**Product**
A small wheeled robot car that draws on a table with sand, then finds its drawing and wipes it out.

**Who needs it and why**
Schools and hobby clubs teaching motion, sensing and control. Pupils should see the whole cycle and be able to rewire it.

**What it must do**
- Draw spirals from a tight start with dry, fine sand, grains up to 0.5 mm.
- Carry 100 cm³ (150 g) of sand and draw for at least 2 minutes on one filling.
- Notice a wall or box 150 mm high, 0.1 to 1 m ahead, without touching it.
- Follow its own pale trail on a matt black table and scatter a strip at least 20 mm wide.

**Limits**
- Ready to run, wires included, it fits a 200 × 200 × 200 mm storage box.
- At most 800 g without sand.
- Full of sand, it stays upright on a level table, driving forward or back.
- A hand pressing on it with 10 N during filling does no damage.

**Power and control**
- Motion runs from 6 V, using batteries from any shop. One set lasts a one-hour lesson.
- One switch stops everything.
- It uses the schools' Arduino Uno R3 boards: 68.6 × 53.3 mm, 3.2 mm fixing holes, 7 to 12 V input. The USB socket is reachable without dismantling.
- Pupils change signal wiring by hand, without solder.

**Environment**
Indoors, dry, with loose sand about.

**Volume and making**
- 20 a year.
- We are a small workshop with saws, lathes, mills, sheet cutting, woodworking, printers and an electronics bench. Outside firms supply moulding, casting, sheet metal, circuit boards, springs and catalogue parts.

## Design

**What the sand asks of the car**

At the limits, the car weighs 0.80 + 0.15 = 0.95 kg, or 9.3 N. I allow 5% of that for rolling, 0.47 N, and 0.48 N for starting at 0.5 m/s². The wheels together must push with about 0.95 N.

The sand is the awkward load. It is heavy for the car, it sits high, and it must not fall straight into the path of a wheel or roller.

**Turning almost on the spot**

A steered front axle has a smallest turning circle, which widens the start of a spiral. Two separately driven wheels can turn the car on the spot, by speed difference alone. I use 48:1 gearmotors and 65 mm wheels, 121 mm apart.

Behind the driver each motor gives 0.017 N m for long periods: 2 × 0.017 / 0.0325 = 1.05 N, just above the need. The 0.05 N m peak gives 3.1 N.

Swivel casters hold the car level. Two at tyre height could lift a driven wheel on uneven sand. The rear caster therefore hangs on 10 mm spacers and the front one on 8 mm. The front roller floats 2 mm up and only catches a nod.

**Two decks, because one is too small**

Laid flat, the cell holder, driver, controller and breadboard need about 137 cm². A 140 mm disc with wheel recesses offers about 119 cm². A larger disc would use up the box, so I stack two, 140 and 136 mm across.

The 9 V battery stands on edge between them. It is 26.5 mm high, which leaves 3.5 mm in a 30 mm gap. The controller and breadboard stand upright on one printed foot, with the USB socket on top.

The decks are 3 mm acrylic, laser cut. At 20 a year a cutting file costs no tooling, and pupils can see through the sheet. Motor tabs come from the same sheet. They hang in the lower deck and clamp each gearbox between them. The deck rests on the gearboxes, so the wheel load goes in by contact. The lower deck also has some spare openings.

**Where the sand falls**

An outlet on the centreline ahead of the rear roller would have its line rolled flat. One behind that roller would stand in the battery's way out. Seen from the front, I put the hopper outside the right rear edge, with its outlet 72 mm behind the axle and 54 mm to the right. The right wheel has already passed when the sand lands.

One price is a wide first turn. However the wheels turn the car, an outlet 72 mm behind the axle cannot lay a circle of less than 72 mm radius. The other is balance. I estimate the full car's centre of mass 14 mm right of the middle and 13 mm behind the axle. That lies about 25 mm inside the line from right tyre to rear roller when driving forward. With the caster reversed it is 15 mm.

Driving forward, the left tyre carries only about 2.3 N. At a friction of 0.5 it grips with 1.15 N, less than the motor's 1.5 N peak, so the wheels must start on a ramp.

**Metering without jamming**

An auger would meter well but would grind grains in its clearance. A hole and a shutter are enough. For 0.3 mm grains, the usual hopper-flow formula gives 0.58 × 1500 × √9.81 × (0.003 − 1.4 × 0.0003)^2.5 ≈ 0.0009 kg/s. So 150 g lasts about 165 s through a 3 mm outlet.

The shutter swings 1 mm below the outlet, two of the largest grains, so none wedges. Sand heaped at 30° spreads 1.7 mm beyond the hole's edge, and the shutter covers 4.5 mm. A 40° swing clears the hole by 3.4 mm.

The hopper is printed in PLA. It is screwed to the upper deck only. A tenon slides in the lower deck, so variation in sheet thickness strains nothing. The gate's bracket screws up against a seat on the hopper, so only these parts, the servo and its horn set the gap.

The bracket also has a skid 3.5 mm above the table. If a hand on the hopper tips the car, the skid lands after about 3.5°, before the shutter does.

**Wiping the line**

A fixed scraper would spoil the drawing as it is made. A pipe-cleaner loop on a micro servo can lift to 75° and wag 20° each way. Its axis is 62.2 mm high and its pile reaches 65.1 mm, so the table presses it in by 2.9 mm. At 20° aside it still presses by 1.3 mm, with contact about 12 mm off centre. Brush drag of 0.05 N at 65 mm needs 0.003 N m; the servo can hold 0.07.

**Seeing the wall and the trail**

An ultrasonic sensor sits in a printed head, 113 mm above the table. A bumper would have to touch the obstacle.

Two infrared boards stand ahead of the brush, 18 mm apart, with optics about 14 mm up. They see the trail before it is wiped, and 9 mm off centre, where the brush still reaches. Under the lower deck's rim, 75 mm apart, they would see it 37.5 mm off centre, and a weaving car would leave gaps.

A printed frame on the upper deck carries the boards round the brush. The brush may swing 80° to either side; at 90° its pile would touch the frame. A trimmer on each board sets its switching level, so it can be matched to the table.

**Two supplies, one switch**

Four AA cells give the 6 V for motors and servos, but the controller needs at least 7 V. A 9 V battery alone could not feed two motors that may draw 1.6 A. I use both, cut together by a two-pole switch.

The motor driver limits each motor to 0.8 A. Resettable fuses guard the motors, servos and controller. Signals run in push-on jumpers to the controller; the breadboard shares out the sensors' and servos' supplies. At the driver, motor and supply leads go to screw terminals; these, its chip and its fuses aren't in the model yet.

**Making twenty**

No mould pays at this number. Brackets near the servos and the infrared boards' frame are printed in PETG, which is tougher than PLA. Deck and caster spacers are brass hexagon, sawn, turned and tapped, because metal threads stand repeated service. Motors, wheels, casters, servos and the ultrasonic sensor are bought.

**Assembly and service**

1. Fit the long spacers, tabs, motors, casters and battery clip to the lower deck.
2. Screw the infrared boards' frame to the upper deck while its screws can be reached. Build the head, brush servo, switch, driver, stand and cell holder on the deck, then screw it down.
3. Drop in the hopper's tenon, screw the hopper on and fit the gate from below.
4. Fit the brush, then the infrared boards in front of it. Plug in the jumpers, then fit wheels, cells and 9 V battery.

The 9 V battery slides out at the rear. The AA cells lift out from above. To change the brush, take off the infrared boards first, one screw each.

**Check against the brief**

- **Sand load:** met. The hopper holds 100 cm³ up to its inner ridge.
- **Two minutes' drawing:** about 165 s calculated; to be tested with the real sand.
- **Spirals:** the tight start is missed. The smallest turn of sand has a radius of 72 mm, and the spiral can only grow from there. The wheels may also smear earlier turns; to be tested. Before release the outlet must move onto the axle line, outside the left tyre because the breadboard faces right, under a slimmer, taller hopper: beside the cell holder, the present one would take up the box's whole width. The hopper's fixing and the car's balance, skid and width then have to be worked out afresh. The model still has the present hopper, with its outlet behind the axle.
- **Obstacles:** the sensor's 20 mm to 4 m range covers the need. Close up, its beam passes over objects below about 90 mm. To be tested.
- **20 mm strip:** the brush reaches about 24 mm between its outer contact points; how well it scatters the sand is to be tested.
- **Following the trail:** the boards look ahead of the brush and see the trail 18 / 2 = 9 mm off centre, inside the brush's reach of about 12 mm; following is to be tested.
- **Box:** met, about 194 long, 167 wide with wires and 169 mm high, all under 200.
- **Mass:** not certain: 675 g by estimate, but about 750 g with solid prints and wires, against 800 g. The first car must be weighed.
- **Upright when full:** met by estimate, with about 14 mm in hand at the worst caster angle. Starting at 0.5 m/s² takes up less than 169 × 0.5 / 9.81 = 9 mm. Empty, the car almost balances on its axle and may nod onto the front roller. That lowers the infrared optics to about 9 mm; whether the car still follows its trail then is to be tested.
- **10 N hand:** at the hopper the skid catches the tilt; to be tested. A press over the infrared boards tips even the full car over its front roller, onto their diodes: 10 × 58 = 580 N mm against 8.1 × 49 = 400. Their frame needs a skid too.
- **6 V motion:** met, by four 1.5 V cells.
- **One hour:** the 9 V battery gives at most 550 / 130 = 4.2 h, and less at this current. The AA cells supply about 0.7 A in motion; to be tested.
- **One switch:** missed. The motion stops, but without power an open gate stays open and the sand runs on. It needs a closing spring. With USB plugged in the controller stays powered.
- **Controller and USB:** met. Three screws hold the board, 9 V lies within 7 to 12 V, and the socket is free on top.
- **Signal wiring without solder:** met, with push-on plugs on all 12 signals. The loose jumpers can snag; the stand still needs clips that leave the plugs in reach.
- **20 a year:** met, with no dedicated tooling.
- **Loose sand:** not shown. Gearboxes and casters are unsealed; a run in sand must show which covers they need.

design.py (build123d, millimetres) builds the pieces and their assembly, and ends with product, the parts list, where each made piece names the folder of its shop programs. Its other words: bodies: what moves as one, the first standing still; joins: how the copies of a body hold; joints: a tree, each at 0 in the pose drawn; holds_by: the pair that keeps a setting, or hand, or load; rolls: how it runs on the floor; cables: drawn only; order: each copy with the way it comes from, and how far; show: about six seconds of the product at work; along: threaded on before the wire is fixed; in_place: wound, tied or threaded where it sits; carries: the load of its use; yearly: how many are made in a year; spec: the ratings, loads, sizes and flows of such a product; drives: what moves each axis; tools: tool points with their payload. Part 1 of 3:

FILE: design.py
"""A two-wheeled rover that draws with sand and brushes its drawing away.

It faces -y; the origin lies on the table under the middle of the axle.
"""
import math

from build123d import *


# ---- Holes and small standard sizes
M2_CLEAR, M3_CLEAR, M3_SINK_D = 2.4, 3.4, 6.72
PILOT_2, PILOT_29 = 1.6, 2.3  # for tapping screws 2 and 2.9
M3_NUT_FLATS, M3_NUT_H, LOCK_NUT_H, WASHER_T, WAFER_L = 5.5, 2.4, 4, 0.5, 8
PCB_T = 1.6
PITCH, PIN, PIN_L = 2.54, 0.64, 6  # 0.1 inch headers with square pins
PIN_HOLE, PIN_GRIP = 1.0, 0.58  # a socket's contact closes to less than its pin
PLUG_W, PLUG_L, HEADER_H = 2.5, 14, 2.5

# ---- Wheels and TT gearmotors
WHEEL_D, WHEEL_W, TRACK = 65, 26, 121
RIM_D, BARREL_D, FLANGE_T = 52, 48, 1.5
SPOKES, TREAD_BLOCKS, TREAD_ROW = 5, 24, 6.4
AXLE_Z = WHEEL_D / 2
MOTOR_X = 31.3
GEARBOX_W, GEARBOX_H, GEARBOX_FRONT = 18.6, 22.4, -26
MOTOR_BOLT_Y, MOTOR_BOLT_PITCH = -20, 17.5
NECK_END, CAN_END, CAP_END = -38, -47, -52
CAN_D, CAN_FLATS, CAP_BOSS_D = 20, 15.2, 9.5
SHAFT_D, SHAFT_FLATS, SHAFT_L, SHAFT_FLAT_L, HUB_TIGHT = 5.4, 3.7, 36.6, 7.5, 0.07
MOTOR_TAG = (-8.8, -50, 5.7)
GEARBOX_SCREW = (-23.2, 5.3)
SEAM = 0.3  # width and depth of the seam between two mouldings

# ---- Decks and spacers
SHEET = 3
LOWER_D, UPPER_D = 140, 136
DECK_GAP, SPACER_FLATS, SPACER_TAP = 30, 5, 7
SPACER_X, SPACER_Y = 33, 41
LOWER_Z = AXLE_Z + GEARBOX_H / 2
LOWER_TOP = LOWER_Z + SHEET
UPPER_Z = LOWER_TOP + DECK_GAP
UPPER_TOP = UPPER_Z + SHEET
TAB_W, TAB_HEAD_W, TAB_HEAD_H, TAB_FOOT, TAB_PLAY = 12, 17, 8, 5.5, 0.2
TAB_X = (MOTOR_X - GEARBOX_W / 2 - SHEET / 2, MOTOR_X + GEARBOX_W / 2 + SHEET / 2)
RECESS_X, RECESS_L = TAB_X[1] + SHEET / 2, 78
ENCODER_X, OVAL_X = 17, 6
LOWER_WAY, LOWER_WAY_D = (0, 21), 17
MOTOR_WAY, MOTOR_WAY_D = (22, -42), 6
RIM_HOLES = [(43, -48), (23, 60), (23, 50)]
UPPER_WAY_D = 22
SLOT_Y, SLOT_FROM, SLOT_REACH = (-30, -20, -10, 0, 10, 20), 24, 61
NOSE_SLOT_Y, NOSE_SLOT_L = -61, 40  # the deck stays whole under the neck, between this slot and the cable ways
WAYS, WAY_W = [(-17, -39, 10), (17, -39, 10), (-42, -42, 8), (42, -42, 8), (-32.5, 31, 17), (32.5, 31, 17)], 5  # cable ways: x, y and length

# ---- Casters
CASTER_Y = (-48, 52)  # the rear one
CASTER_HOLES, CASTER_PLATE = (29, 25), (38, 33, 1.2)
CASTER_SPACER, FRONT_SPACER, CASTER_STUD, CASTER_TAP = 10, 8, 6.2, 4.5
STUD_RELIEF, STUD_ROOT = 1.3, 2.3
CASTER_TOP = LOWER_Z - CASTER_SPACER
ROLLER_D, ROLLER_W, TRAIL, CASTER_H = 25, 13, 12, 33.7
ROLLER_Z = CASTER_TOP - CASTER_H + ROLLER_D / 2
# The robot stands on its tyres and the rear roller. The front roller floats, so that neither sand nor soft tyres put it on its two casters
CASTER_FLOAT = (CASTER_SPACER - FRONT_SPACER, 0)
SWIVEL = (-40, 0)

# ---- Micro servos: the origin is where the shaft meets the plane that the flange is screwed to
SERVO_BODY = ((-6.1, 16.7), (-6.1, 6.1), (-15.9, 6.8))
SERVO_FLANGE, SERVO_FLANGE_T, SERVO_HOLES = (-10.8, 21.4), 2.5, (-8.6, 19.2)
SERVO_TOWER, SPLINE_D, SPLINE_TOP = 10.8, 4.8, 14
SERVO_PLAY, SERVO_SEAT, SERVO_SEAMS = 0.3, (-12, 22.6), (-13.3, -1.5)
HORN_L, HORN_W, HORN_T, HORN_FACE = 38, 6.4, 1.5, 15.6
HORN_HOLES, HORN_HOLE_PITCH = (1.2, 1.2, 0.7, 0.7, 0.7, 0.7), 2.3
BRUSH_Y, BRUSH_Z, HORN_TILT = -57, 62.2, 6
BRACKET_T, BRACKET_W, BRACKET_LEG, BRACKET_BACK = 4, 23, 6, -42.5
PILE_R, PILE_CORE, FIBRE_L, BRUSH_TAIL = 4.5, 3.3, 3.6, 18
BRUSH_DROP, BRUSH_SOLE = 60, 5  # the loop is bent so long that the table presses its pile in by 2.9, and still touches it 25 degrees aside
BRUSH_R, BRUSH_LEG, BRUSH_SPREAD = 13, 40, 19
PILE_PRESS, BRUSH_WAG, BRUSH_UP = 0.3, 20, 75

# ---- Head and HC-SR04 sonar
HEAD_W, HEAD_H, HEAD_DEPTH, HEAD_R, FACE_R, HEAD_WALL = 54, 31, 28, 8, 5, 2
HEAD_FRONT = -69
NECK_W, NECK_DEPTH, NECK_H, NECK_R, NECK_Y = 21, 18, 18, 7, -51.5
NECK_BOLTS, NECK_BACK_R, NECK_FLOOR, NECK_WAY = [(-7.2, -46.5), (7.2, -46.5)], 3, 2, 7.8
HEAD_Z = UPPER_TOP + NECK_H + HEAD_H / 2
EYE_PITCH, EYE_D, EYE_L, EYE_PROUD, EYE_HOLE = 26, 16, 12, 2, 17
SONAR, SONAR_HOLES, SONAR_PINS_Z = (45, 20), (41, 16.6), -8.3
SONAR_Y = EYE_L - EYE_PROUD
SONAR_PINS_Y = SONAR_Y + PCB_T + HEADER_H + PITCH / 2  # the HC-SR04's angled header points down, past the board's edge
PIN_WAY, PLUG_RIB, PLUG_PLAY = 8.9, (5, 1), 0.3
POST_SEAT, NUT_RIB_W = 2.5, 24.4

# ---- Hopper and gate: their origin is on the table under the outlet, -y toward the robot's middle
HOPPER_D, HOPPER_WALL, HOPPER_H, CONE_TOP, CONE_ANGLE = 42, 1.6, 158, 67, 60
HOPPER_RIM = UPPER_TOP + 89
OUTLET_Z = HOPPER_RIM - HOPPER_H
HOPPER_REACH, HOPPER_ANGLE = 90.5, 37
SPOUT_D, SPOUT_BORE, OUTLET_D = 10, 6.4, 3  # passes 0.9 g of fine sand a second
FILL_LEVEL, FILL_RIDGE = 140, 0.8  # a ridge inside marks the full load of 100 cm3
LUG_W, LUG_L, LUG_H, LUG_BOLTS = 24, 33, 6, [(-7, -28.5), (7, -28.5)]
FOOT_GAP, TENON, TENON_PLAY = 0.6, (14, 5), 0.2  # the gap takes up the scatter of the upper deck's thickness
GATE_ARM, GATE_OPEN, SHUTTER_T, SHUTTER_D = 17, 40, 2, 12
GATE_GAP = 1
SHUTTER_TOP = OUTLET_Z - GATE_GAP
GATE_Z, GATE_T = SHUTTER_TOP + HORN_FACE, 7
GATE_SEAT, GATE_PAD, GATE_BOLTS, GATE_PILOT = GATE_Z + GATE_T, (28, 8), [(-10, 0), (10, 0)], 10
SKID_Y, SKID_D, SKID_Z = 13, (10, 6), 3.5

# ---- Uno, breadboard and their stand
UNO = (68.6, 53.3)  # Arduino Uno R3; its x runs down from the USB edge, its y forward
UNO_HOLES = [(14, 2.5), (66.1, 7.6), (66.1, 35.5), (15.3, 50.7)]
UNO_AT = (29, 24.3, 151.1)
UNO_STRIPS = {"power": (27.94, 2.54, 8), "analog": (50.8, 2.54, 6), "high": (18.8, 50.8, 10), "low": (45.72, 50.8, 8)}
STRIP_H = 8.5
BREADBOARD, BACKING_T = (82.5, 55, 8), 1
BREADBOARD_X, BREADBOARD_Y = 54.5, -3.5
RAIL_Y, DOVETAIL_AT, RAIL = (24.13, 21.59), 26.5, (74, 1.6, 6.5)
STAND_X, STAND_Y, STAND_T = (15, 75), (-35, 26.5), 2
CHANNEL_H, CHANNEL_WALL, CHANNEL_PLAY, CHANNEL_GAP = 32, 2, 0.3, (-19, 12)
BACKING_SQUEEZE = 0.3
GUARD_X, GUARD_Y = (19, 43), (-32, -30)
UNO_BOSS, UNO_WALL, UNO_WALL_H = 3, 2.6, 63
STAND_BOLTS = [(43, SLOT_Y[1]), (43, SLOT_Y[4])]

# ---- Cells, battery and switch
HOLDER, HOLDER_AT, HOLDER_HOLES = (57.5, 63, 13.5), (-34.5, -5), 30
HOLDER_FLOOR, HOLDER_END, CELL_PITCH, CELL_D, CELL_L = 1.5, 1.6, 15.2, 14.3, 50.3  # IEC LR6
HOLDER_PAD, HOLDER_PAD_D = 2, 7.6
CELL_Z = HOLDER_FLOOR + CELL_D / 2
STUD_H, RIVET_H, LINK_W, LINK_T = 0.5, 0.4, 2.8, 0.3
BATTERY, BATTERY_Y = (46.5, 26.5, 17.5), 62  # IEC 6LR61, without its snaps; it stands on edge, with its snaps at the rear
SNAP, SNAP_H, SNAP_PITCH = (25, 12.5), 2, 12.7
CLIP_H, CLIP_LIFT, CLIP_T, CLIP_PLAY, CLIP_FRONT = 10, 3, 3.4, 0.3, 3.5  # the arms pass over the caster's screws
CLIP_MOUTH, CLIP_CREST, CLIP_LEAD_IN = 13, 0.6, 30  # the barbs catch 1.25 a side of the thinnest battery, 15.5
CLIP_BOLTS = [(-6.5, 8), (6.5, 8)]
SWITCH_AT, SWITCH_D, SWITCH_BODY = (-49, 37), 6, (13, 12, 10)
SWITCH_PITCH, SWITCH_LUG, LEVER_Z, LEVER_THROW = (4.8, 4.7), (2, 0.8, 4), 5.5, 24

# ---- Line sensors: the origin is the board's fixing hole
SENSOR_X, SENSOR_Y, SENSOR_Z = 9, -94, 49.5  # ahead of the brush, and closer together than it sweeps
SENSOR_W, SENSOR_ENDS, SENSOR_HOLE = 14, (-25, 7), 2.2
SENSOR_PINS_Y, SENSOR_PLUG_Y = 4.7, 8.7
TRIMMER_AT, TRIMMER_PINS = (-3.2, -7.5), [(-PITCH, 0), (0, PITCH), (PITCH, 0)]
OPTIC_X, OPTIC_Y = 3.2, -22
FRAME_X, FRAME_T, FRAME_BACK, FRAME_BAR = (25, 30), 4, -87, 5.6
FRAME_ROOT, FRAME_FOOT, FRAME_BOLTS = (-68.5, -61.5), (12.5, 21.5, -56.5), [(-17, NOSE_SLOT_Y), (17, NOSE_SLOT_Y)]

# ---- Motor driver
DRIVER, DRIVER_AT, DRIVER_RISE, BOARD_SPACER_D = 43, (0, 49), 3, 6
DRIVER_HOLES, DRIVER_HOLE = [(x, y) for x in (-17.5, 17.5) for y in (-17.5, 11.5)], 3.2
DRIVER_PINS_AT = (0, -9)
SIDE_TERMINAL, POWER_TERMINAL, TERMINAL_PITCH = (17.2, -3), (6.3, -17.3), 5

UP = (Align.CENTER, Align.CENTER, Align.MIN)
DOWN = (Align.CENTER, Align.CENTER, Align.MAX)
FLIP = Rot(180, 0, 0)
CUT = Mode.SUBTRACT


def block(xs, ys, zs, mode=Mode.ADD):
    """A box between the given faces, in the part that is being built."""
    with Locations(tuple(sum(span) / 2 for span in (xs, ys, zs))):
        Box(*(abs(b - a) for a, b in (xs, ys, zs)), mode=mode)


def about(size, middle=0):
    return middle - size / 2, middle + size / 2


def row(count, pitch=PITCH):
    return [(k - (count - 1) / 2) * pitch for k in range(count)]


def corners(x, y):
    return [(i * x, j * y) for i in (-1, 1) for j in (-1, 1)]


def plan(place, x=0, y=0):
    """Where a point of a placed piece lies on the deck."""
    point = (place * Pos(x, y)).position
    return point.X, point.Y


# ---- Where the units stand
MOTORS = [Pos(-MOTOR_X, 0, AXLE_Z) * Rot(0, 180, 0), Pos(MOTOR_X, 0, AXLE_Z)]
WHEELS = [Pos(side * TRACK / 2, 0, AXLE_Z) * Rot(0, side * 90, 0) for side in (-1, 1)]
CASTERS = [Pos(0, y, lift) for y, lift in zip(CASTER_Y, CASTER_FLOAT)]
FORKS = [caster * Rot(0, 0, turn) for caster, turn in zip(CASTERS, SWIVEL)]
ROLLERS = [fork * Pos(0, TRAIL, ROLLER_Z) * Rot(0, 90, 0) for fork in FORKS]
CASTER_SEATS = [caster * Pos(x, y, CASTER_TOP) for caster in CASTERS for x, y in corners(CASTER_HOLES[0] / 2, CASTER_HOLES[1] / 2)]
CASTER_BOLTS = [plan(seat) for seat in CASTER_SEATS]
SPACERS = corners(SPACER_X, SPACER_Y)
HOPPER = Rot(0, 0, -HOPPER_ANGLE) * Pos(0, HOPPER_REACH, 0)
BRUSH_SERVO = Pos(0, BRUSH_Y, BRUSH_Z) * Rot(90, 0, 0)
GATE_SERVO = HOPPER * Pos(0, -GATE_ARM, GATE_Z) * FLIP
HEAD = Pos(0, HEAD_FRONT, HEAD_Z)
SENSORS = [Pos(side * SENSOR_X, SENSOR_Y, SENSOR_Z) * Rot(90, 0, 0) for side in (-1, 1)]
UNO_PLACE = Plane(UNO_AT, x_dir=(0, 0, -1), z_dir=(-1, 0, 0)).location
BREADBOARD_PLACE = Plane((BREADBOARD_X, BREADBOARD_Y, UPPER_TOP + STAND_T + BREADBOARD[0] / 2), x_dir=(0, 0, -1), z_dir=(1, 0, 0)).location
HOLDER_PLACE = Pos(*HOLDER_AT, UPPER_TOP)
LINKS = [Pos(-(-1) ** k * HOLDER[0] / 2, y, CELL_Z) * Rot(0, -90 * (-1) ** k, 0) for k, y in enumerate(row(3, CELL_PITCH))]
HOLDER_BOLTS = [(HOLDER_AT[0], HOLDER_AT[1] + y) for y in about(HOLDER_HOLES)]
BATTERY_PLACE = Plane((0, BATTERY_Y, LOWER_TOP + BATTERY[1] / 2), x_dir=(0, -1, 0), z_dir=(-1, 0, 0)).location
HOPPER_BOLTS = [plan(HOPPER, *at) for at in LUG_BOLTS]
SWITCH = Pos(*SWITCH_AT, UPPER_Z)
DRIVER_PLACE = Pos(*DRIVER_AT, UPPER_TOP + DRIVER_RISE)
DRIVER_BOLTS = [plan(DRIVER_PLACE, *hole) for hole in DRIVER_HOLES]


# ======== Laser-cut acrylic
def make_lower_deck():
    with BuildPart() as deck:
        with BuildSketch() as outline:
            Circle(LOWER_D / 2)
            with Locations(*[(side * (RECESS_X + LOWER_D / 4), 0) for side in (-1, 1)]):
                Rectangle(LOWER_D / 2, RECESS_L, mode=CUT)
            fillet(outline.vertices().filter_by(lambda v: abs(v.X) > RECESS_X + 1), 2.5)
            fillet(outline.vertices().filter_by(lambda v: abs(v.X) < RECESS_X + 1 and abs(v.Y) < RECESS_L / 2 + 1), 1.5)
            for side in (-1, 1):
                with Locations(*[(side * x, MOTOR_BOLT_Y) for x in TAB_X]):
                    Rectangle(SHEET + TAB_PLAY, TAB_W + TAB_PLAY, mode=CUT)
                with Locations((side * (TAB_X[0] - SHEET / 2 - 5), MOTOR_BOLT_Y)):
                    Rectangle(10, 15, mode=CUT)  # room for a spanner on the upper motor nut
                with Locations((side * MOTOR_WAY[0], MOTOR_WAY[1])):
                    Circle(MOTOR_WAY_D / 2, mode=CUT)
                with Locations((side * ENCODER_X, 0)):
                    Rectangle(7, 20, mode=CUT)
                    Rectangle(12, 8.5, mode=CUT)
                with Locations((side * OVAL_X, 0)):
                    SlotOverall(5.5, 4, mode=CUT)
            with Locations(LOWER_WAY):
                Circle(LOWER_WAY_D / 2, mode=CUT)
            with Locations(HOPPER * Pos(0, LUG_BOLTS[0][1])):
                SlotOverall(*(size + 2 * TENON_PLAY for size in TENON), mode=CUT)
            spare = [(side * x, y) for side in (-1, 1) for x, y in RIM_HOLES] + [(-x, y) for x, y in HOPPER_BOLTS]
            with Locations(*SPACERS, *CASTER_BOLTS, *CLIP_BOLTS, *spare):
                Circle(M3_CLEAR / 2, mode=CUT)
        extrude(amount=SHEET)
    return deck.part


def make_upper_deck():
    with BuildPart() as deck:
        with BuildSketch():
            Circle(UPPER_D / 2)
            Circle(UPPER_WAY_D / 2, mode=CUT)
            for y in SLOT_Y:
                end = round(math.sqrt(SLOT_REACH**2 - y**2))
                with Locations(*[(side * (SLOT_FROM + end) / 2, y) for side in (-1, 1)]):
                    SlotOverall(end - SLOT_FROM, M3_CLEAR, mode=CUT)
            with Locations((0, NOSE_SLOT_Y)):
                SlotOverall(NOSE_SLOT_L, M3_CLEAR, mode=CUT)
            for x, y, length in WAYS:
                with Locations((x, y)):
                    SlotOverall(length, WAY_W, mode=CUT)
            with Locations(SWITCH_AT):
                Circle(SWITCH_D / 2 + 0.15, mode=CUT)
            with Locations(*SPACERS, *NECK_BOLTS, *DRIVER_BOLTS, *HOPPER_BOLTS):
                Circle(M3_CLEAR / 2, mode=CUT)
        extrude(amount=SHEET)
    return deck.part


def make_motor_tab():
    """Hangs on the lower deck by its head. The origin lies between its two holes."""
    shoulder, foot = LOWER_TOP - AXLE_Z, -MOTOR_BOLT_PITCH / 2 - TAB_FOOT
    with BuildPart() as tab:
        with BuildSketch() as outline:
            with Locations((0, (shoulder + foot) / 2)):
                Rectangle(TAB_W, shoulder - foot)
            with Locations((0, shoulder + TAB_HEAD_H / 2)):
                Rectangle(TAB_HEAD_W, TAB_HEAD_H)
            levels = outline.vertices().group_by(Axis.Y)
            fillet(levels[0] + levels[-1], 2)
            with GridLocations(0, MOTOR_BOLT_PITCH, 1, 2):
                Circle(M3_CLEAR / 2, mode=CUT)
        extrude(amount=SHEET)
    return tab.part


# ======== Turned pieces
def make_deck_spacer():
    with BuildPart() as spacer:
        with BuildSketch():
            RegularPolygon(SPACER_FLATS / 2, 6, major_radius=False)
        extrude(amount=DECK_GAP)
        Cylinder(1.5, SPACER_TAP, align=UP, mode=CUT)  # M3
        Cylinder(1.25, SPACER_TAP + 2, align=UP, mode=CUT)
        with Locations((0, 0, DECK_GAP)):
            Cylinder(1.5, SPACER_TAP, align=DOWN, mode=CUT)
            Cylinder(1.25, SPACER_TAP + 2, align=DOWN, mode=CUT)
    return spacer.part


def make_caster_spacer(length=CASTER_SPACER):
    with BuildPart() as spacer:
        with BuildSketch():
            RegularPolygon(SPACER_FLATS / 2, 6, major_radius=False)
        extrude(amount=length)
        with BuildSketch(Plane.XZ):  # M3 stud with its relief
            Polygon((0, 0), (0, -CASTER_STUD), (STUD_ROOT / 2, -CASTER_STUD), (1.5, 0.35 - CASTER_STUD), (1.5, -STUD_RELIEF), (STUD_ROOT / 2, -STUD_RELIEF), (STUD_ROOT / 2, 0), align=None)
        revolve(axis=Axis.Z)
        with Locations((0, 0, length)):
            Cylinder(1.5, CASTER_TAP, align=DOWN, mode=CUT)  # M3
            Cylinder(1.25, CASTER_TAP + 2, align=DOWN, mode=CUT)
    return spacer.part


def make_front_spacer():
    return make_caster_spacer(FRONT_SPACER)


def make_board_spacer():
    with BuildPart() as spacer:
        Cylinder(BOARD_SPACER_D / 2, DRIVER_RISE, align=UP)
        Cylinder(DRIVER_HOLE / 2, DRIVER_RISE, align=UP, mode=CUT)
    return spacer.part


# ======== Printed pieces
def plug_way(width, back):
    """The outline of the room round the sonar's plug, with a slot of that width from it to the back; y runs from the plug's middle."""
    x, y = 2 * PITCH + PLUG_PLAY, PLUG_W / 2 + PLUG_PLAY
    half = [(x, -y), (x, y), (width / 2, y + x - width / 2), (width / 2, back)]
    return half + [(-x, y) for x, y in reversed(half)]


def make_head():
    """The origin is the middle of the face; +y runs into the head."""
    floor = HEAD_WALL - HEAD_H / 2
    nut_y = NECK_BOLTS[0][1] - HEAD_FRONT
    with BuildPart() as head:
        with BuildSketch(Plane.XZ):
            RectangleRounded(HEAD_W, HEAD_H, HEAD_R)
        extrude(amount=-HEAD_DEPTH)
        fillet(head.edges().group_by(Axis.Y)[0], FACE_R)
        with BuildPart(mode=CUT) as room:
            with BuildSketch(Plane.XZ.offset(-HEAD_WALL)):
                RectangleRounded(HEAD_W - 2 * HEAD_WALL, HEAD_H - 2 * HEAD_WALL, HEAD_R - HEAD_WALL)
            extrude(amount=-HEAD_DEPTH)
            fillet(room.edges().group_by(Axis.Y)[0], FACE_R - HEAD_WALL)
        with BuildSketch(Plane.XZ.offset(-SONAR_Y)):  # bosses for the sonar
            with GridLocations(*SONAR_HOLES, 2, 2):
                Circle(2.6)
        extrude(amount=SONAR_Y - HEAD_WALL + 0.5)
        with BuildSketch(Plane.XZ.offset(-SONAR_Y)):
            with GridLocations(*SONAR_HOLES, 2, 2):
                Circle(PILOT_2 / 2)
        extrude(amount=SONAR_Y - 3, mode=CUT)
        with BuildSketch(Plane.XZ):
            with GridLocations(EYE_PITCH, 0, 2, 1):
                Circle(EYE_HOLE / 2)
        extrude(amount=-HEAD_WALL, mode=CUT)
        chamfer(head.faces().sort_by(Axis.Y)[0].edges().filter_by(lambda edge: edge.is_closed), 0.6)
        with BuildSketch(Plane.YZ):  # the neck's nuts slide into this rib from behind
            Polygon((nut_y - 7.5, floor), (HEAD_DEPTH, floor), (HEAD_DEPTH, floor + M3_NUT_H), (nut_y - 5, floor + M3_NUT_H), align=None)
        extrude(amount=NUT_RIB_W / 2, both=True)
        with BuildSketch(Plane.XY.offset(floor + M3_NUT_H)):  # the sonar's pins slide in along this slot; its plug passes with the rib to the back only
            with Locations((0, SONAR_PINS_Y)):
                Polygon(*plug_way(PIN_WAY, HEAD_DEPTH - SONAR_PINS_Y), align=None)
        extrude(amount=-M3_NUT_H - HEAD_WALL, mode=CUT)
        for x, _ in NECK_BOLTS:
            block(about(M3_NUT_FLATS + 0.4, x), (nut_y - 3.4, HEAD_DEPTH), (floor, floor + M3_NUT_H), CUT)
            with Locations((x, nut_y, floor)):
                Cylinder(M3_CLEAR / 2, HEAD_WALL, align=DOWN, mode=CUT)
    return head.part


def make_head_cover():
    """Closes the head from behind."""
    post = HEAD_DEPTH - SONAR_Y - PCB_T
    with BuildPart() as cover:
        with BuildSketch(Plane.XZ):
            RectangleRounded(HEAD_W, HEAD_H, HEAD_R)
        extrude(amount=-HEAD_WALL)
        chamfer(cover.edges().group_by(Axis.Y)[-1], 0.4)
        with BuildSketch(Plane.XZ):
            with GridLocations(*SONAR_HOLES, 2, 2):
                Circle(3.4)
        extrude(amount=post)
        with BuildSketch(Plane.XZ):  # pilot rim
            RectangleRounded(HEAD_W - 2 * HEAD_WALL - 0.5, HEAD_H - 2 * HEAD_WALL - 0.5, HEAD_R - HEAD_WALL - 0.25)
            RectangleRounded(HEAD_W - 2 * HEAD_WALL - 4.5, HEAD_H - 2 * HEAD_WALL - 4.5, HEAD_R - HEAD_WALL - 2.25, mode=CUT)
            with Locations((0, -HEAD_H / 2)):
                Rectangle(NUT_RIB_W + 1, HEAD_H / 2, mode=CUT)
        extrude(amount=2)
        with Locations(*[Pos(x, HEAD_WALL, z) * Rot(-90, 0, 0) for x, z in corners(SONAR_HOLES[0] / 2, SONAR_HOLES[1] / 2)]):
            CounterBoreHole(M2_CLEAR / 2, 2.2, HEAD_WALL + post - POST_SEAT)
        with BuildSketch(Plane.XZ):  # this tongue fills the pins' slot and keeps the neck's nuts from turning
            with Locations((0, 0.4 - HEAD_H / 2)):
                Rectangle(PIN_WAY - 0.5, HEAD_WALL + M3_NUT_H - 0.4, align=(Align.CENTER, Align.MIN))
        extrude(amount=HEAD_DEPTH - SONAR_PINS_Y - PLUG_W / 2 - PLUG_RIB[1] - 1)
        chamfer(cover.faces().filter_by(Axis.Y).sort_by(Axis.Z)[0].edges().filter_by(Axis.Z), 0.6)
    return cover.part


def make_neck():
    """The sonar's plug hangs in it, and the leads leave at its back."""
    plug_y = HEAD_FRONT + SONAR_PINS_Y - NECK_Y
    with BuildPart() as neck:
        with BuildSketch() as outline:
            Rectangle(NECK_W, NECK_DEPTH)
            fillet(outline.vertices().group_by(Axis.Y)[0], NECK_R)
            fillet(outline.vertices().group_by(Axis.Y)[-1], NECK_BACK_R)
            with Locations(*[(x, y - NECK_Y) for x, y in NECK_BOLTS]):
                Circle(M3_CLEAR / 2, mode=CUT)
        extrude(amount=NECK_H)
        with BuildSketch(Plane.XY.offset(NECK_H)):
            with Locations((0, plug_y)):
                Polygon(*plug_way(NECK_WAY, NECK_DEPTH), align=None)
        extrude(amount=NECK_FLOOR - NECK_H, mode=CUT)
        chamfer(neck.edges().group_by(Axis.Z)[-1].filter_by(lambda edge: abs(edge.center().X) < NECK_W / 3 and abs(edge.center().Y - plug_y) < PLUG_W / 2 + 2 * PLUG_PLAY), 0.5)
    return neck.part


def make_brush_bracket():
    """Hangs under the upper deck on the neck's bolts."""
    top, (body_x, body_z, _) = UPPER_Z - BRUSH_Z, SERVO_BODY
    with BuildPart() as bracket:
        block(SERVO_SEAT, (0, BRACKET_LEG), (body_z[0], top))
        block(about(BRACKET_W), (0, BRACKET_BACK - BRUSH_Y), (top - BRACKET_T, top))
        fillet(bracket.edges().filter_by(Axis.Z).group_by(Axis.Y)[-1], 3)
        block((body_x[0] - SERVO_PLAY, body_x[1] + SERVO_PLAY), (0, BRACKET_LEG), (body_z[0], body_z[1] + SERVO_PLAY), CUT)
        with BuildSketch(Plane.XZ):
            with Locations(*[(x, 0) for x in SERVO_HOLES]):
                Circle(PILOT_2 / 2)
        extrude(amount=-BRACKET_LEG, mode=CUT)
        with Locations(*[(x, y - BRUSH_Y, top) for x, y in NECK_BOLTS]):
            Hole(M3_CLEAR / 2, BRACKET_T)
    return bracket.part


def make_hopper():
    """Screwed to the upper deck only; the tenon of its lower lug steadies it in the lower deck and is free to slide there."""
    outer, inner, slope = HOPPER_D / 2, HOPPER_D / 2 - HOPPER_WALL, math.tan(math.radians(CONE_ANGLE))
    inner_top = CONE_TOP + HOPPER_WALL * math.tan(math.radians(90 - CONE_ANGLE) / 2)
    foot, root = LOWER_TOP + FOOT_GAP, 5 - outer
    rise = LUG_H + LUG_L + root
    with BuildPart() as hopper:
        with BuildSketch(Plane.XZ):
            Polygon((0, OUTLET_Z), (SPOUT_D / 2 - 0.6, OUTLET_Z), (SPOUT_D / 2, OUTLET_Z + 0.6), (SPOUT_D / 2, CONE_TOP - (outer - SPOUT_D / 2) * slope),
                    (outer, CONE_TOP), (outer, HOPPER_RIM), (0, HOPPER_RIM), align=None)
        revolve(axis=Axis.Z)
        with BuildSketch(Plane.XY.offset(GATE_SEAT)):  # the gate's seat, which sets the shutter's gap
            SlotOverall(*GATE_PAD)
            Circle(SPOUT_D / 2 + 1.5)
        extrude(amount=CONE_TOP - GATE_SEAT)
        with BuildSketch(Plane.YZ):  # a lug at each deck
            Polygon((-LUG_L, UPPER_TOP), (root, UPPER_TOP), (root, UPPER_TOP + rise), (-LUG_L, UPPER_TOP + LUG_H), align=None)
            Polygon((-LUG_L, foot), (10 - LUG_L, foot), (-10, foot + 13), (-10, foot + rise), (root, foot + rise), (-LUG_L, foot + LUG_H), align=None)
        extrude(amount=LUG_W / 2, both=True)
        with BuildSketch(Plane.XY.offset(foot)):
            with Locations((0, LUG_BOLTS[0][1])):
                SlotOverall(*TENON)
        extrude(amount=LOWER_Z - foot)
        chamfer(hopper.edges(Select.LAST).group_by(Axis.Z)[0], 0.6)
        with BuildSketch(Plane.XZ):  # the sand's way
            Polygon((0, OUTLET_Z), (OUTLET_D / 2, OUTLET_Z), (OUTLET_D / 2, OUTLET_Z + 1), (SPOUT_BORE / 2, OUTLET_Z + 5),
                    (SPOUT_BORE / 2, inner_top - (inner - SPOUT_BORE / 2) * slope), (inner, inner_top), (inner, FILL_LEVEL - FILL_RIDGE),
                    (inner - FILL_RIDGE, FILL_LEVEL), (inner, FILL_LEVEL + 2 * FILL_RIDGE), (inner, HOPPER_RIM), (0, HOPPER_RIM), align=None)
        revolve(axis=Axis.Z, mode=CUT)
        with Locations(*[(x, y, UPPER_TOP + LUG_H) for x, y in LUG_BOLTS]):
            Cylinder(M3_CLEAR / 2, LUG_H, align=DOWN, mode=CUT)
            Cone(M3_CLEAR / 2, M3_SINK_D / 2, (M3_SINK_D - M3_CLEAR) / 2, align=DOWN, mode=CUT)
            Cylinder(M3_SINK_D / 2, rise, align=UP, mode=CUT)
        with Locations(*[(x, y, GATE_SEAT) for x, y in GATE_BOLTS]):
            Cylinder(PILOT_29 / 2, GATE_PILOT, align=UP, mode=CUT)
    return hopper.part


def make_gate_bracket():
    """Goes over the spout and is screwed up against the hopper's seat. The servo slides into its fork from the side, lead and all.
    If the full hopper is pressed down, the skid meets the table after 3.5 degrees, before the shutter can.."""
    body_x, body_y, _ = SERVO_BODY
    mouth, back, skid = body_y[0] - GATE_ARM, body_y[1] + SERVO_PLAY - GATE_ARM, GATE_Z - SKID_Z
    with BuildPart() as bracket:
        with BuildSketch() as outline:
            Polygon((SERVO_SEAT[0], mouth), (SERVO_SEAT[1], mouth), (SERVO_SEAT[1], back + 3), (GATE_PAD[0] / 2, GATE_PAD[1] / 2), (SKID_D[0] / 2, SKID_Y + SKID_D[0] / 2 + 1),
                    (-SKID_D[0] / 2, SKID_Y + SKID_D[0] / 2 + 1), (-GATE_PAD[0] / 2, GATE_PAD[1] / 2), (-GATE_PAD[0] / 2, back + 3), align=None)
            fillet(outline.vertices(), 2)
            with Locations((sum(body_x) / 2, back)):
                Rectangle(body_x[1] - body_x[0] + 2 * SERVO_PLAY, back - mouth, align=(Align.CENTER, Align.MAX), mode=CUT)
            chamfer(outline.vertices().group_by(Axis.Y)[0].sort_by(Axis.X)[1:3], 0.8)
            Circle(SPOUT_D / 2 + 0.15, mode=CUT)
            with Locations(*GATE_BOLTS):
                Circle(M3_CLEAR / 2, mode=CUT)
            with Locations(*[(x, -GATE_ARM) for x in SERVO_HOLES]):
                Circle(PILOT_2 / 2, mode=CUT)
        extrude(amount=GATE_T)
        chamfer(bracket.edges().group_by(Axis.Z)[-1].filter_by(GeomType.CIRCLE).sort_by(SortBy.RADIUS)[-1], 0.5)
        with Locations((0, SKID_Y)):
            Cone(SKID_D[1] / 2, SKID_D[0] / 2, skid, align=DOWN)
        fillet(bracket.edges().group_by(Axis.Z)[0], 2)
    return bracket.part


def make_shutter():
    """Swings under the outlet."""
    with BuildPart() as shutter:
        with BuildSketch():
            with Locations((0, GATE_ARM / 2)):
                SlotCenterToCenter(GATE_ARM, SHUTTER_D, rotation=90)
            RectangleRounded(22, HORN_W + 4.5, 1)
            Circle(M2_CLEAR / 2, mode=CUT)
        extrude(amount=-SHUTTER_T)
        with BuildSketch():
            with GridLocations(15, HORN_W + 2.5, 2, 2):
                Rectangle(5, 2)
        extrude(amount=HORN_T)
    return shutter.part


def make_board_stand():
    """One foot for the breadboard's channels and the Uno's wall. The origin is the middle of the upper deck's top."""
    slot_x = (BREADBOARD_X - BACKING_T + BACKING_SQUEEZE, BREADBOARD_X + BREADBOARD[2])
    slot_y = about(BREADBOARD[1] + 2 * CHANNEL_PLAY, BREADBOARD_Y)
    wall_x, rear = UNO_AT[0] + UNO_BOSS, slot_y[1] + CHANNEL_WALL
    holes = [(UNO_AT[1] - v, UNO_AT[2] - u - UPPER_TOP) for u, v in UNO_HOLES[:3]]
    with BuildPart() as stand:
        block(STAND_X, STAND_Y, (0, STAND_T))
        fillet(stand.edges().filter_by(Axis.Z), 1.5)
        block((slot_x[0] - CHANNEL_WALL, slot_x[1] + CHANNEL_WALL), (slot_y[0] - CHANNEL_WALL - 1, rear), (0, CHANNEL_H))
        block(slot_x, slot_y, (STAND_T, CHANNEL_H), CUT)
        block((slot_x[0] + 2, slot_x[1] - 2), (slot_y[0] - 1.5, slot_y[0]), (STAND_T, CHANNEL_H), CUT)  # groove for the dovetail
        block((slot_x[1], STAND_X[1]), (slot_y[0] + 1.8, slot_y[1] - 1.8), (STAND_T, CHANNEL_H), CUT)
        block((slot_x[0] - CHANNEL_WALL, slot_x[0]), CHANNEL_GAP, (STAND_T, CHANNEL_H), CUT)
        with BuildSketch(Plane.XZ.offset(-slot_y[0])):  # lead-in for the foam
            Polygon((slot_x[0], CHANNEL_H - 2), (slot_x[0], CHANNEL_H), (slot_x[0] - 0.8, CHANNEL_H), align=None)
        extrude(amount=slot_y[0] - slot_y[1], mode=CUT)
        with BuildSketch(Plane.YZ.offset(wall_x)):
            Polygon((GUARD_Y[0], 0), (rear, 0), (rear, UNO_WALL_H), (holes[0][0] - 5, UNO_WALL_H), (holes[2][0], CHANNEL_H), (GUARD_Y[0], CHANNEL_H), align=None)
        extrude(amount=UNO_WALL)
        block(GUARD_X, GUARD_Y, (0, CHANNEL_H))
        block((wall_x, slot_x[0]), (slot_y[1], rear), (0, CHANNEL_H))  # rib
        with Locations(*[Pos(wall_x + UNO_WALL, y, z) * Rot(0, 90, 0) for y, z in holes]):
            Cone(4.3, 2.9, UNO_BOSS, align=UP)
        with Locations(*[Pos(wall_x, y, z) * Rot(0, -90, 0) for y, z in holes]):
            Cone(4.3, 2.4, UNO_BOSS, align=UP)
            Cylinder(PILOT_29 / 2, 2 * (UNO_BOSS + UNO_WALL), mode=CUT)
        with Locations(*[(x, y, STAND_T) for x, y in STAND_BOLTS]):
            Hole(M3_CLEAR / 2, STAND_T)
    return stand.part


def make_sensor_frame():
    """Carries the line sensors round the brush, each between two cheeks. The origin is the middle of the upper deck's top."""
    (inner, outer), front, seat = FRAME_X, SENSOR_Y - PCB_T, SENSOR_Z - UPPER_TOP
    bar = about(FRAME_BAR, seat)
    with BuildPart() as frame:
        block(about(2 * outer), FRAME_ROOT, (0, FRAME_T))
        for side in (-1, 1):
            block((side * FRAME_FOOT[0], side * FRAME_FOOT[1]), (FRAME_ROOT[0], FRAME_FOOT[2]), (0, FRAME_T))
            block((side * inner, side * outer), (front, FRAME_ROOT[1]), (0, FRAME_T))
            block((side * inner, side * outer), (front, FRAME_BACK), (bar[0], FRAME_T))
        block(about(2 * outer), (front, FRAME_BACK), bar)
        fillet(frame.edges().filter_by(Axis.Z).group_by(Axis.Y)[0].filter_by(lambda edge: abs(edge.center().X) > outer - 1), 2)
        for side in (-1, 1):
            block(about(SENSOR_W + 0.5, side * SENSOR_X), (front, SENSOR_Y), bar, CUT)
        with BuildSketch(Plane.XZ.offset(-SENSOR_Y)):
            with Locations(*[(side * SENSOR_X, seat) for side in (-1, 1)]):
                Circle(PILOT_2 / 2)
        extrude(amount=SENSOR_Y - FRAME_BACK, mode=CUT)
        with Locations(*[(x, y, FRAME_T) for x, y in FRAME_BOLTS]):
            Hole(M3_CLEAR / 2, FRAME_T)
    return frame.part


def make_battery_clip():
    """The 9 V battery slides in from behind on the bare deck, between two barbed arms. They go on with 6 N and let go with 6 to 11 N,
    and leave its upper half free for finger and thumb. The origin is the middle of the lower deck's top.."""
    stop, inner = BATTERY_Y - BATTERY[0] - CLIP_PLAY, BATTERY[2] / 2 + CLIP_PLAY
    outer, crest = inner + CLIP_T, BATTERY_Y + (BATTERY[2] - CLIP_MOUTH) / 2
    flare = outer - 1.6
    tip = crest + CLIP_CREST + (flare - CLIP_MOUTH / 2) / math.tan(math.radians(CLIP_LEAD_IN))
    with BuildPart() as clip:
        block(about(2 * outer), (CLIP_FRONT, stop), (0, CLIP_H))
        fillet(clip.edges().filter_by(Axis.Z).group_by(Axis.Y)[0], 3)
        with BuildSketch(Plane.XY.offset(CLIP_LIFT)) as arms:
            Polygon((outer, stop), (outer, tip), (flare, tip), (CLIP_MOUTH / 2, crest + CLIP_CREST), (CLIP_MOUTH / 2, crest), (inner, BATTERY_Y - CLIP_PLAY), (inner, stop), align=None)
            fillet(arms.vertices().group_by(Axis.Y)[-1], 0.6)
            mirror(about=Plane.YZ)
        extrude(amount=CLIP_H - CLIP_LIFT)
        with Locations(*[(x, y, CLIP_H) for x, y in CLIP_BOLTS]):
            Hole(M3_CLEAR / 2, CLIP_H)
    return clip.part


# ======== Circuit boards
def make_sensor_board():
    leads = [(x, SENSOR_PINS_Y) for x in row(3)] + [(TRIMMER_AT[0] + x, TRIMMER_AT[1] + y) for x, y in TRIMMER_PINS]
    leads += [(side * OPTIC_X + x, OPTIC_Y) for side in (-1, 1) for x in row(2)]
    with BuildPart() as board:
        with BuildSketch():
            with Locations((0, sum(SENSOR_ENDS) / 2)):
                Rectangle(SENSOR_W, SENSOR_ENDS[1] - SENSOR_ENDS[0])
            Circle(SENSOR_HOLE / 2, mode=CUT)
            with Locations(*leads):
                Circle(PIN_HOLE / 2, mode=CUT)
        extrude(amount=PCB_T)
    return board.part


def make_driver_board():
    with BuildPart() as board:
        with BuildSketch():
            Rectangle(DRIVER, DRIVER)
            with Locations(*DRIVER_HOLES):
                Circle(DRIVER_HOLE / 2, mode=CUT)
            with Locations(*[(DRIVER_PINS_AT[0] + x, DRIVER_PINS_AT[1]) for x in row(6)]):
                Circle(PIN_HOLE / 2, mode=CUT)
        extrude(amount=PCB_T)
    return board.part


# ======== Bought: parts on the two boards; z = 0 is the board's top


def make_driver_header():
    with BuildPart() as header:
        Box(6 * PITCH, PITCH, HEADER_H, align=UP)
        for x in row(6):
            block(about(PIN, x), about(PIN), (-PCB_T - 1, HEADER_H + PIN_L))
    return header.part


def make_sensor_pin():
    seat = SENSOR_PLUG_Y - SENSOR_PINS_Y
    with BuildPart() as pin:
        block(about(PLUG_W), (seat - HEADER_H, seat), (0, PITCH))
        block(about(PIN), about(PIN), (-PCB_T - 1, (PITCH + PIN) / 2))
        block(about(PIN), (0, seat + PIN_L), about(PIN, PITCH / 2))
    return pin.part


def make_trimmer():
    with BuildPart() as trimmer:
        Box(6.6, 7, 4.9, align=UP)
        chamfer(trimmer.edges().group_by(Axis.Z)[-1], 0.3)
        with BuildSketch(Plane.XY.offset(4.9)):
            Circle(1.8)
            Circle(1.5, mode=CUT)
            Rectangle(2.4, 0.6)
            Rectangle(0.6, 2.4)
        extrude(amount=-0.7, mode=CUT)
        with Locations(*TRIMMER_PINS):
            Cylinder(0.3, PCB_T + 1, align=DOWN)
    return trimmer.part


def make_optic():
    """A 5 mm infrared diode with its legs bent to look along -y."""
    with BuildPart() as optic:
        with Locations(Pos(0, -4.5, 1.5) * Rot(90, 0, 0)):
            Cylinder(2.9, 1, align=UP)
            Cylinder(2.5, 8.6, align=UP)
        fillet(optic.edges().sort_by(Axis.Y)[0], 2.4)
        for x in row(2):
            block(about(0.5, x), about(0.5), (-PCB_T - 1, 1.75))
            block(about(0.5, x), (-4.5, 0), about(0.5, 1.5))
    return optic.part


# ======== Bought: running gear
def make_gearbox():
    """TT gearmotor, the right one as drawn; the origin is the middle of its shaft."""
    with BuildPart() as box:
        block(about(GEARBOX_W), (GEARBOX_FRONT, GEARBOX_H / 2), about(GEARBOX_H))
        fillet(box.edges().filter_by(Axis.X).group_by(Axis.Y)[-1], 4.5)
        with BuildSketch(Plane.XZ.offset(-GEARBOX_FRONT)):
            Circle(GEARBOX_H / 2 - 0.1)
            Rectangle(CAN_FLATS + 2, GEARBOX_H, mode=Mode.INTERSECT)
        extrude(amount=GEARBOX_FRONT - NECK_END)
        for side in (-1, 1):  # the seam between the housing's halves
            block(about(SEAM, GEARBOX_W / 4), (GEARBOX_FRONT, GEARBOX_H / 2), (side * (GEARBOX_H / 2 - SEAM), side * GEARBOX_H), CUT)
        block(about(SEAM, GEARBOX_W / 4), (GEARBOX_H / 2 - SEAM, GEARBOX_H), about(GEARBOX_H), CUT)
        with Locations(*[Pos(GEARBOX_W / 2, GEARBOX_SCREW[0], side * GEARBOX_SCREW[1]) * Rot(0, 90, 0) for side in (-1, 1)]):  # the two screws that close it
            Cylinder(2, 1.6, align=DOWN, mode=CUT)
            with Locations((0, 0, -1.6)):
                Cone(1.7, 1.3, 1.3, align=UP)
            Box(2, 0.5, 1, align=DOWN, mode=CUT)
            Box(0.5, 2, 1, align=DOWN, mode=CUT)
        block(about(CAN_FLATS + 5), (-33.5, -31.5), about(3))  # hooks for the strap
        with BuildSketch(Plane.XZ.offset(-NECK_END)):
            Circle(CAN_D / 2)
            Rectangle(CAN_FLATS, CAN_D, mode=Mode.INTERSECT)
        extrude(amount=-11, mode=CUT)
        block(about(2.6), (GEARBOX_H / 2, GEARBOX_H / 2 + 5), about(5))
        with BuildSketch(Plane.YZ.offset(GEARBOX_W / 2)):
            with Locations((-11, 0)):
                Circle(2)
        extrude(amount=1.8)
        with BuildSketch(Plane.YZ):
            Circle(SHAFT_D / 2 + 0.05)
            with Locations((GEARBOX_H / 2 + 2.6, 0)):
                Circle(1.4)
            with Locations(*[(MOTOR_BOLT_Y, z) for z in row(2, MOTOR_BOLT_PITCH)]):
                Circle(1.6)
        extrude(amount=GEARBOX_W, both=True, mode=CUT)
    return box.part


def make_motor_can():
    with BuildPart() as can:
        with BuildSketch(Plane.XZ.offset(-CAN_END)):
            Circle(CAN_D / 2)
            Rectangle(CAN_FLATS, CAN_D, mode=Mode.INTERSECT)
        extrude(amount=CAN_END - NECK_END - 11)
        for side in (-1, 1):  # the tabs that are bent in over the cap, and the dents that hold the magnets
            block(about(2.4), (CAN_END, CAN_END + 1.8), (side * (CAN_D / 2 - 0.7), side * CAN_D), CUT)
        with BuildSketch(Plane.YZ.offset(CAN_FLATS / 2), Plane.YZ.offset(-CAN_FLATS / 2)):
            with Locations(*[(NECK_END - 2, z) for z in row(2, 6)]):
                SlotOverall(6, 1.8)
        extrude(amount=0.4, both=True, mode=CUT)
    return can.part


def make_motor_cap():
    with BuildPart() as cap:
        with BuildSketch(Plane.XZ.offset(-CAN_END)):
            Circle(CAN_D / 2)
            Rectangle(CAN_FLATS, CAN_D, mode=Mode.INTERSECT)
        extrude(amount=CAN_END - CAP_END)
        with Locations(Pos(0, CAP_END, 0) * Rot(90, 0, 0)):
            Cylinder(CAP_BOSS_D / 2, 2, align=UP)
            Cylinder(1, 2.6, align=UP)
        for side in (-1, 1):  # solder tags
            block((MOTOR_TAG[0], -CAN_FLATS / 2), about(1.6, MOTOR_TAG[1]), about(0.6, side * MOTOR_TAG[2]))
    return cap.part


def make_motor_strap():
    half = CAN_FLATS / 2 + 1
    with BuildPart() as strap:
        block(about(2 * half + 1.6), (CAP_END - 1, -29.5), about(9))
        fillet(strap.edges().filter_by(Axis.Z).group_by(Axis.Y)[0], 1.5)
        block(about(2 * half), (CAP_END, -29.5), about(9), CUT)
        block(about(30), (-33.5, -31), about(3.4), CUT)
        with Locations(Pos(0, CAP_END, 0) * Rot(90, 0, 0)):
            Cylinder(8, 1, align=UP)
            Cylinder(CAP_BOSS_D / 2 + 0.1, 1, align=UP, mode=CUT)
    return strap.part


def make_output_shaft():
    with BuildPart() as shaft:
        Cylinder(SHAFT_D / 2, SHAFT_L, rotation=(0, 90, 0))
        for i, j in corners(1, 1):
            block((i * SHAFT_L / 2, i * (SHAFT_L / 2 - SHAFT_FLAT_L)), (j * SHAFT_FLATS / 2, j * SHAFT_D), about(SHAFT_D), CUT)
        with Locations(*[Pos(side * SHAFT_L / 2, 0, 0) * Rot(0, side * 90, 0) for side in (-1, 1)]):
            Hole(0.9, 5)
    return shaft.part


def make_wheel_hub():
    """Its axis is z, with the spokes at +z."""
    half, inside = WHEEL_W / 2, BARREL_D / 2 - 1.5
    socket = MOTOR_X + SHAFT_L / 2 - TRACK / 2
    with BuildPart() as hub:
        with BuildSketch(Plane.XZ):
            Polygon((inside, -half), (RIM_D / 2, -half), (RIM_D / 2, FLANGE_T - half), (BARREL_D / 2, FLANGE_T - half), (BARREL_D / 2, half - FLANGE_T),
                    (RIM_D / 2, half - FLANGE_T), (RIM_D / 2, half - 0.4), (RIM_D / 2 - 0.4, half), (inside + 1.2, half), (inside + 0.6, half - 2), (inside - 1.5, half - 2.5),
                    (inside - 1.5, half - 4.5), (inside, half - 4.5), align=None)
        revolve(axis=Axis.Z)
        with BuildSketch(Plane.XY.offset(half - 6)) as star:
            with PolarLocations(0, SPOKES, start_angle=20):
                Polygon((0, -7.5), (inside + 0.3, -2.8), (inside + 0.3, 2.8), (0, 7.5), align=None)
            fillet(star.vertices().filter_by(lambda v: math.hypot(v.X, v.Y) < inside - 5), 2.5)
        extrude(amount=4.5)
        with Locations((0, 0, half - 1.5)):
            Cone(7, 6, 1.3, align=UP)
        with Locations((0, 0, socket - SHAFT_FLAT_L)):
            Cylinder(4.5, half - 5 - socket + SHAFT_FLAT_L, align=UP)
        with BuildSketch(Plane.XY.offset(socket)):  # takes the TT shaft's two flats
            Circle((SHAFT_D - HUB_TIGHT) / 2)
            Rectangle(SHAFT_D, SHAFT_FLATS - HUB_TIGHT, mode=Mode.INTERSECT)
        extrude(amount=-SHAFT_FLAT_L, mode=CUT)
    return hub.part


def make_tyre():
    radius, half = WHEEL_D / 2, WHEEL_W / 2
    with BuildPart() as tyre:
        with BuildSketch(Plane.XZ) as section:
            with Locations(((radius + BARREL_D / 2) / 2, 0)):
                Rectangle(radius - BARREL_D / 2, WHEEL_W - 0.4)
            fillet(section.vertices().group_by(Axis.X)[-1], 6)
            with Locations(*[(BARREL_D / 2, side * half) for side in (-1, 1)]):
                Rectangle(RIM_D - BARREL_D, 2 * FLANGE_T, mode=CUT)
            with Locations((BARREL_D / 2, 0)):
                RectangleRounded(11, WHEEL_W - 8, 3, mode=CUT)
            with Locations(*[(radius, z) for z in row(3, TREAD_ROW)]):
                Rectangle(1.6, 0.8, mode=CUT)
        revolve(axis=Axis.Z)
        with PolarLocations(radius, TREAD_BLOCKS, start_angle=180 / TREAD_BLOCKS):
            with Locations(*[Pos(0, 0, side * TREAD_ROW / 2) * Rot(side * 18, 0, 0) for side in (-1, 1)]):
                Box(1.4, 1, TREAD_ROW + 0.2, mode=CUT)
        with PolarLocations(radius, TREAD_BLOCKS):
            with Locations(*[Pos(-1.4, 0, side * 10.4) * Rot(side * 18, 0, 0) * Rot(0, -side * 32, 0) for side in (-1, 1)]):
                Box(3.2, 1.8, 8.6, mode=CUT)
    return tyre.part


def make_caster_plate():
    """The casters' origin is on the table under the swivel."""
    under = CASTER_TOP - CASTER_PLATE[2]
    with BuildPart() as plate:
        with BuildSketch(Plane.XY.offset(under)):
            RectangleRounded(*CASTER_PLATE[:2], 4)
            with GridLocations(*CASTER_HOLES, 2, 2):
                Circle(1.8, mode=CUT)
        extrude(amount=CASTER_PLATE[2])
        with BuildSketch(Plane.XZ):  # ball race and king rivet
            Polygon((0, under - 6.2), (4.5, under - 6.2), (4.5, under - 5.2), (3, under - 5.2), (3, under - 2), (11, under - 2), (13, under), (0, under), align=None)
        revolve(axis=Axis.Z)
        with Locations((0, 0, CASTER_TOP - 2)):
            Cone(9.5, 11.5, 2, align=UP, mode=CUT)
            Cylinder(3.5, 1.2, align=UP)
            Torus(6.8, 0.7)  # the pressed bead over the lower balls
    return plate.part

def make_caster_fork():
    top, inner, axle = CASTER_TOP - CASTER_PLATE[2] - 2.05, ROLLER_W / 2 + 0.5, (TRAIL, ROLLER_Z)
    with BuildPart() as fork:
        with Locations((0, 0, top)):
            Cylinder(12, 3.1, align=DOWN)
        fillet(fork.edges().sort_by(Axis.Z)[-1], 1.5)
        with BuildSketch(Plane.YZ.offset(inner)) as cheek:
            Polygon((-8.5, top - 2), (-8.5, top - 6), (TRAIL - 3.5, axle[1] - 3.5), (TRAIL + 4.8, axle[1]), (8.5, top - 2), align=None)
            with Locations(axle):
                Circle(5)
        extrude(amount=1.2)
        extrude(cheek.sketch.moved(Pos(-2 * inner - 1.2, 0, 0)), amount=1.2, dir=(1, 0, 0))
        block(about(2 * inner), (-8.5, -7.3), (top - 6, top - 2))
        with Locations(Pos(0, *axle) * Rot(0, 90, 0)):  # riveted pin
            Cylinder(2, 2 * inner)
        with Locations(*[Pos(side * (inner + 1.2), *axle) * Rot(0, side * 90, 0) for side in (-1, 1)]):
            Cone(3.6, 2.2, 1.4, align=UP)
        with Locations((0, 0, top)):
            Hole(3.05, 4)
    return fork.part


def make_roller():
    with BuildPart() as roller:
        Cylinder(ROLLER_D / 2, ROLLER_W)
        fillet(roller.edges().filter_by(GeomType.CIRCLE), 2)
        Cylinder(3.5, ROLLER_W + 0.8)
        Hole(2.05)
    return roller.part


# ======== Bought: servos and brush
def make_servo_case():
    body_x, body_y, body_z = SERVO_BODY
    with BuildPart() as case:
        block(body_x, body_y, body_z)
        block(SERVO_FLANGE, body_y, (0, SERVO_FLANGE_T))
        fillet(case.edges().filter_by(Axis.Z), 0.8)
        with Locations((0, 0, body_z[1])):
            Cylinder(5.8, SERVO_TOWER - body_z[1], align=UP)
            with Locations((6, 0)):
                Cylinder(2.8, SERVO_TOWER - body_z[1], align=UP)
        with Locations((0, 0, SERVO_TOWER)):
            Cylinder(SPLINE_D / 2 + 0.05, 4, align=DOWN, mode=CUT)
        with Locations(*[(x, 0, SERVO_FLANGE_T) for x in SERVO_HOLES]):
            Hole(1.1, SERVO_FLANGE_T)
        for hole, end in zip(SERVO_HOLES, SERVO_FLANGE):  # the lugs are slit
            block((hole, end), about(1.1), (0, SERVO_FLANGE_T), CUT)
        with BuildSketch(*[Plane.XY.offset(z) for z in SERVO_SEAMS]):  # the seams of the top and bottom caps
            with Locations((sum(body_x) / 2, 0)):
                Rectangle(body_x[1] - body_x[0], body_y[1] - body_y[0])
                RectangleRounded(body_x[1] - body_x[0] - 2 * SEAM, body_y[1] - body_y[0] - 2 * SEAM, 0.5, mode=CUT)
        extrude(amount=SEAM, mode=CUT)
    return case.part


def spline_outline():
    """The servos' 20-tooth spline."""
    return [((SPLINE_D / 2 - 0.25 * (k % 2)) * math.cos(k * math.pi / 20), (SPLINE_D / 2 - 0.25 * (k % 2)) * math.sin(k * math.pi / 20)) for k in range(40)]


def make_servo_output():
    with BuildPart() as output:
        with Locations((0, 0, SERVO_TOWER + 0.3)):
            Cylinder(SPLINE_D / 2, 4.25, align=DOWN)
        with BuildSketch(Plane.XY.offset(SPLINE_TOP)):
            Polygon(*spline_outline(), align=None)
        extrude(amount=SERVO_TOWER + 0.3 - SPLINE_TOP)
        with Locations((0, 0, SPLINE_TOP)):
            Hole(1, 5.5)  # M2
    return output.part


def make_horn():
    with BuildPart() as horn:
        with BuildSketch(Plane.XY.offset(HORN_FACE)):
            SlotOverall(HORN_L, HORN_W)
            for k, d in enumerate(HORN_HOLES):
                with GridLocations(HORN_L - 2 * HORN_HOLE_PITCH * (k + 1), 0, 2, 1):
                    Circle(d / 2, mode=CUT)
        extrude(amount=-HORN_T)
        with Locations((0, 0, HORN_FACE)):
            Cylinder(3.5, HORN_FACE - SERVO_TOWER - 0.4, align=DOWN)
            Hole(1.1)
        with BuildSketch(Plane.XY.offset(SPLINE_TOP)):
            Polygon(*spline_outline(), align=None)
        extrude(amount=-4, mode=CUT)
    return horn.part


def make_brush():
    """A pipe cleaner bent to a loop, its ends twisted together and wound round the horn. The origin is the middle of the horn's face, with +z ahead."""
    shaft, bend = Pos(0, 0, PILE_R), 90 + BRUSH_SPREAD - BRUSH_SOLE
    bends = [shaft * Rot(0, 0, side * BRUSH_SOLE) * Pos(0, BRUSH_R - BRUSH_DROP) for side in (1, -1)]
    # The loop from right to left, as arcs: middle, radius, first angle and turn
    arcs = [(bends[0], BRUSH_R, bend - 90, bend), (shaft, BRUSH_DROP, BRUSH_SOLE - 90, 2 * BRUSH_SOLE), (bends[1], BRUSH_R, -90, bend)]

    def on_arc(middle, radius, angle):
        """A place on the loop, with z along the wire and y toward the front or back."""
        return middle * Rot(0, 0, angle) * Pos(radius, 0, 0) * Rot(-90, 0, 0)

    legs = [on_arc(*arcs[0][:3]), on_arc(bends[1], BRUSH_R, -90 - bend) * Rot(0, 180, 0)]
    with BuildPart() as brush:
        for middle, radius, first, turn in arcs:
            with BuildSketch(Plane(on_arc(middle, radius, first))):
                RegularPolygon(PILE_CORE, 8, major_radius=False, rotation=22.5)
            revolve(axis=Axis(middle.position, (0, 0, -1)), revolution_arc=turn)
        with BuildSketch(*map(Plane, legs)):
            RegularPolygon(PILE_CORE, 8, major_radius=False, rotation=22.5)
        extrude(amount=BRUSH_LEG)
        with BuildSketch(Plane.XY.offset(PILE_R)):  # the twisted ends
            Polygon((0, -8), (5.5, -8), (6.6, -3), (5.6, 3), (6.2, 7.5), (5.4, 11.5), (5.7, 15.5), (3.5, BRUSH_TAIL + 1), (0, BRUSH_TAIL + 1), align=None)
        revolve(axis=Axis((0, 0, PILE_R), (0, 1, 0)))
        whorls = [on_arc(middle, radius, first - turn * (k + 0.5) / count) for (middle, radius, first, turn), count in zip(arcs, (12, 5, 12)) for k in range(count)]
        whorls += [leg * Pos(0, 0, 2 * k + 1) for leg in legs for k in range(16)]
        fibres = [place * Rot(0, 0, turn) * Pos(PILE_CORE, 0, 0) * Rot(0, 90 + 15 * math.sin(1.7 * k + turn), 0) * Rot(18 * math.sin(2.4 * k + turn), 0, 0)
                  for k, place in enumerate(whorls) for turn in [(0, 90, 180, 270), (45, 135, 225, 315), (0, 180, 270)][k % 3]]
        fibres += [Pos(0, y, PILE_R) * Rot(0, turn, 0) * Pos(0, 0, 5.8) * Rot(20 * math.sin(y + turn), 0, 0) for y in (5.2, 9.5, 13.5) for turn in range(-105, 106, 30)]
        fibres += [Pos(0, y, PILE_R) * Rot(0, turn, 0) * Pos(0, 0, 6) * Rot(20 * math.sin(y + turn), 0, 0) for y in (-5.5, -1.2, 1.3) for turn in (-24, 0, 24)]
        with Locations(*fibres):  # the pile is a core with fibres that stand out
            Cone(0.8, 0.15, FIBRE_L)
        block(about(30), (-12, 30), (-5, 0), CUT)  # the pile lies flat on the horn
        Cylinder(BRUSH_Z + PILE_PRESS, BRUSH_DROP, mode=Mode.INTERSECT)
        with Locations((-1, BRUSH_TAIL + 1.5, PILE_R + 1.5)):  # the bare end, curled over
            Torus(2.6, 1.1)
        with Locations(Pos(1.8, BRUSH_TAIL, PILE_R - 1.2) * Rot(-90, 0, 0)):
            Cylinder(1.1, 7, align=UP)
        for side in (-1, 1):  # a turn of bare wire round each arm
            with BuildSketch(Plane.YZ.rotated((0, 0, HORN_TILT)).offset(side * 4.8)):
                with Locations((0, 1.5)):
                    RectangleRounded(HORN_W + 2, 2 * HORN_T + 5, 1.2)
                with Locations((0, -HORN_T / 2)):
                    Rectangle(HORN_W, HORN_T, mode=CUT)
            extrude(amount=0.5, both=True)
        Cylinder(2.3, 2, align=UP, mode=CUT)  # the pile gives way to the horn's screw
    return brush.part
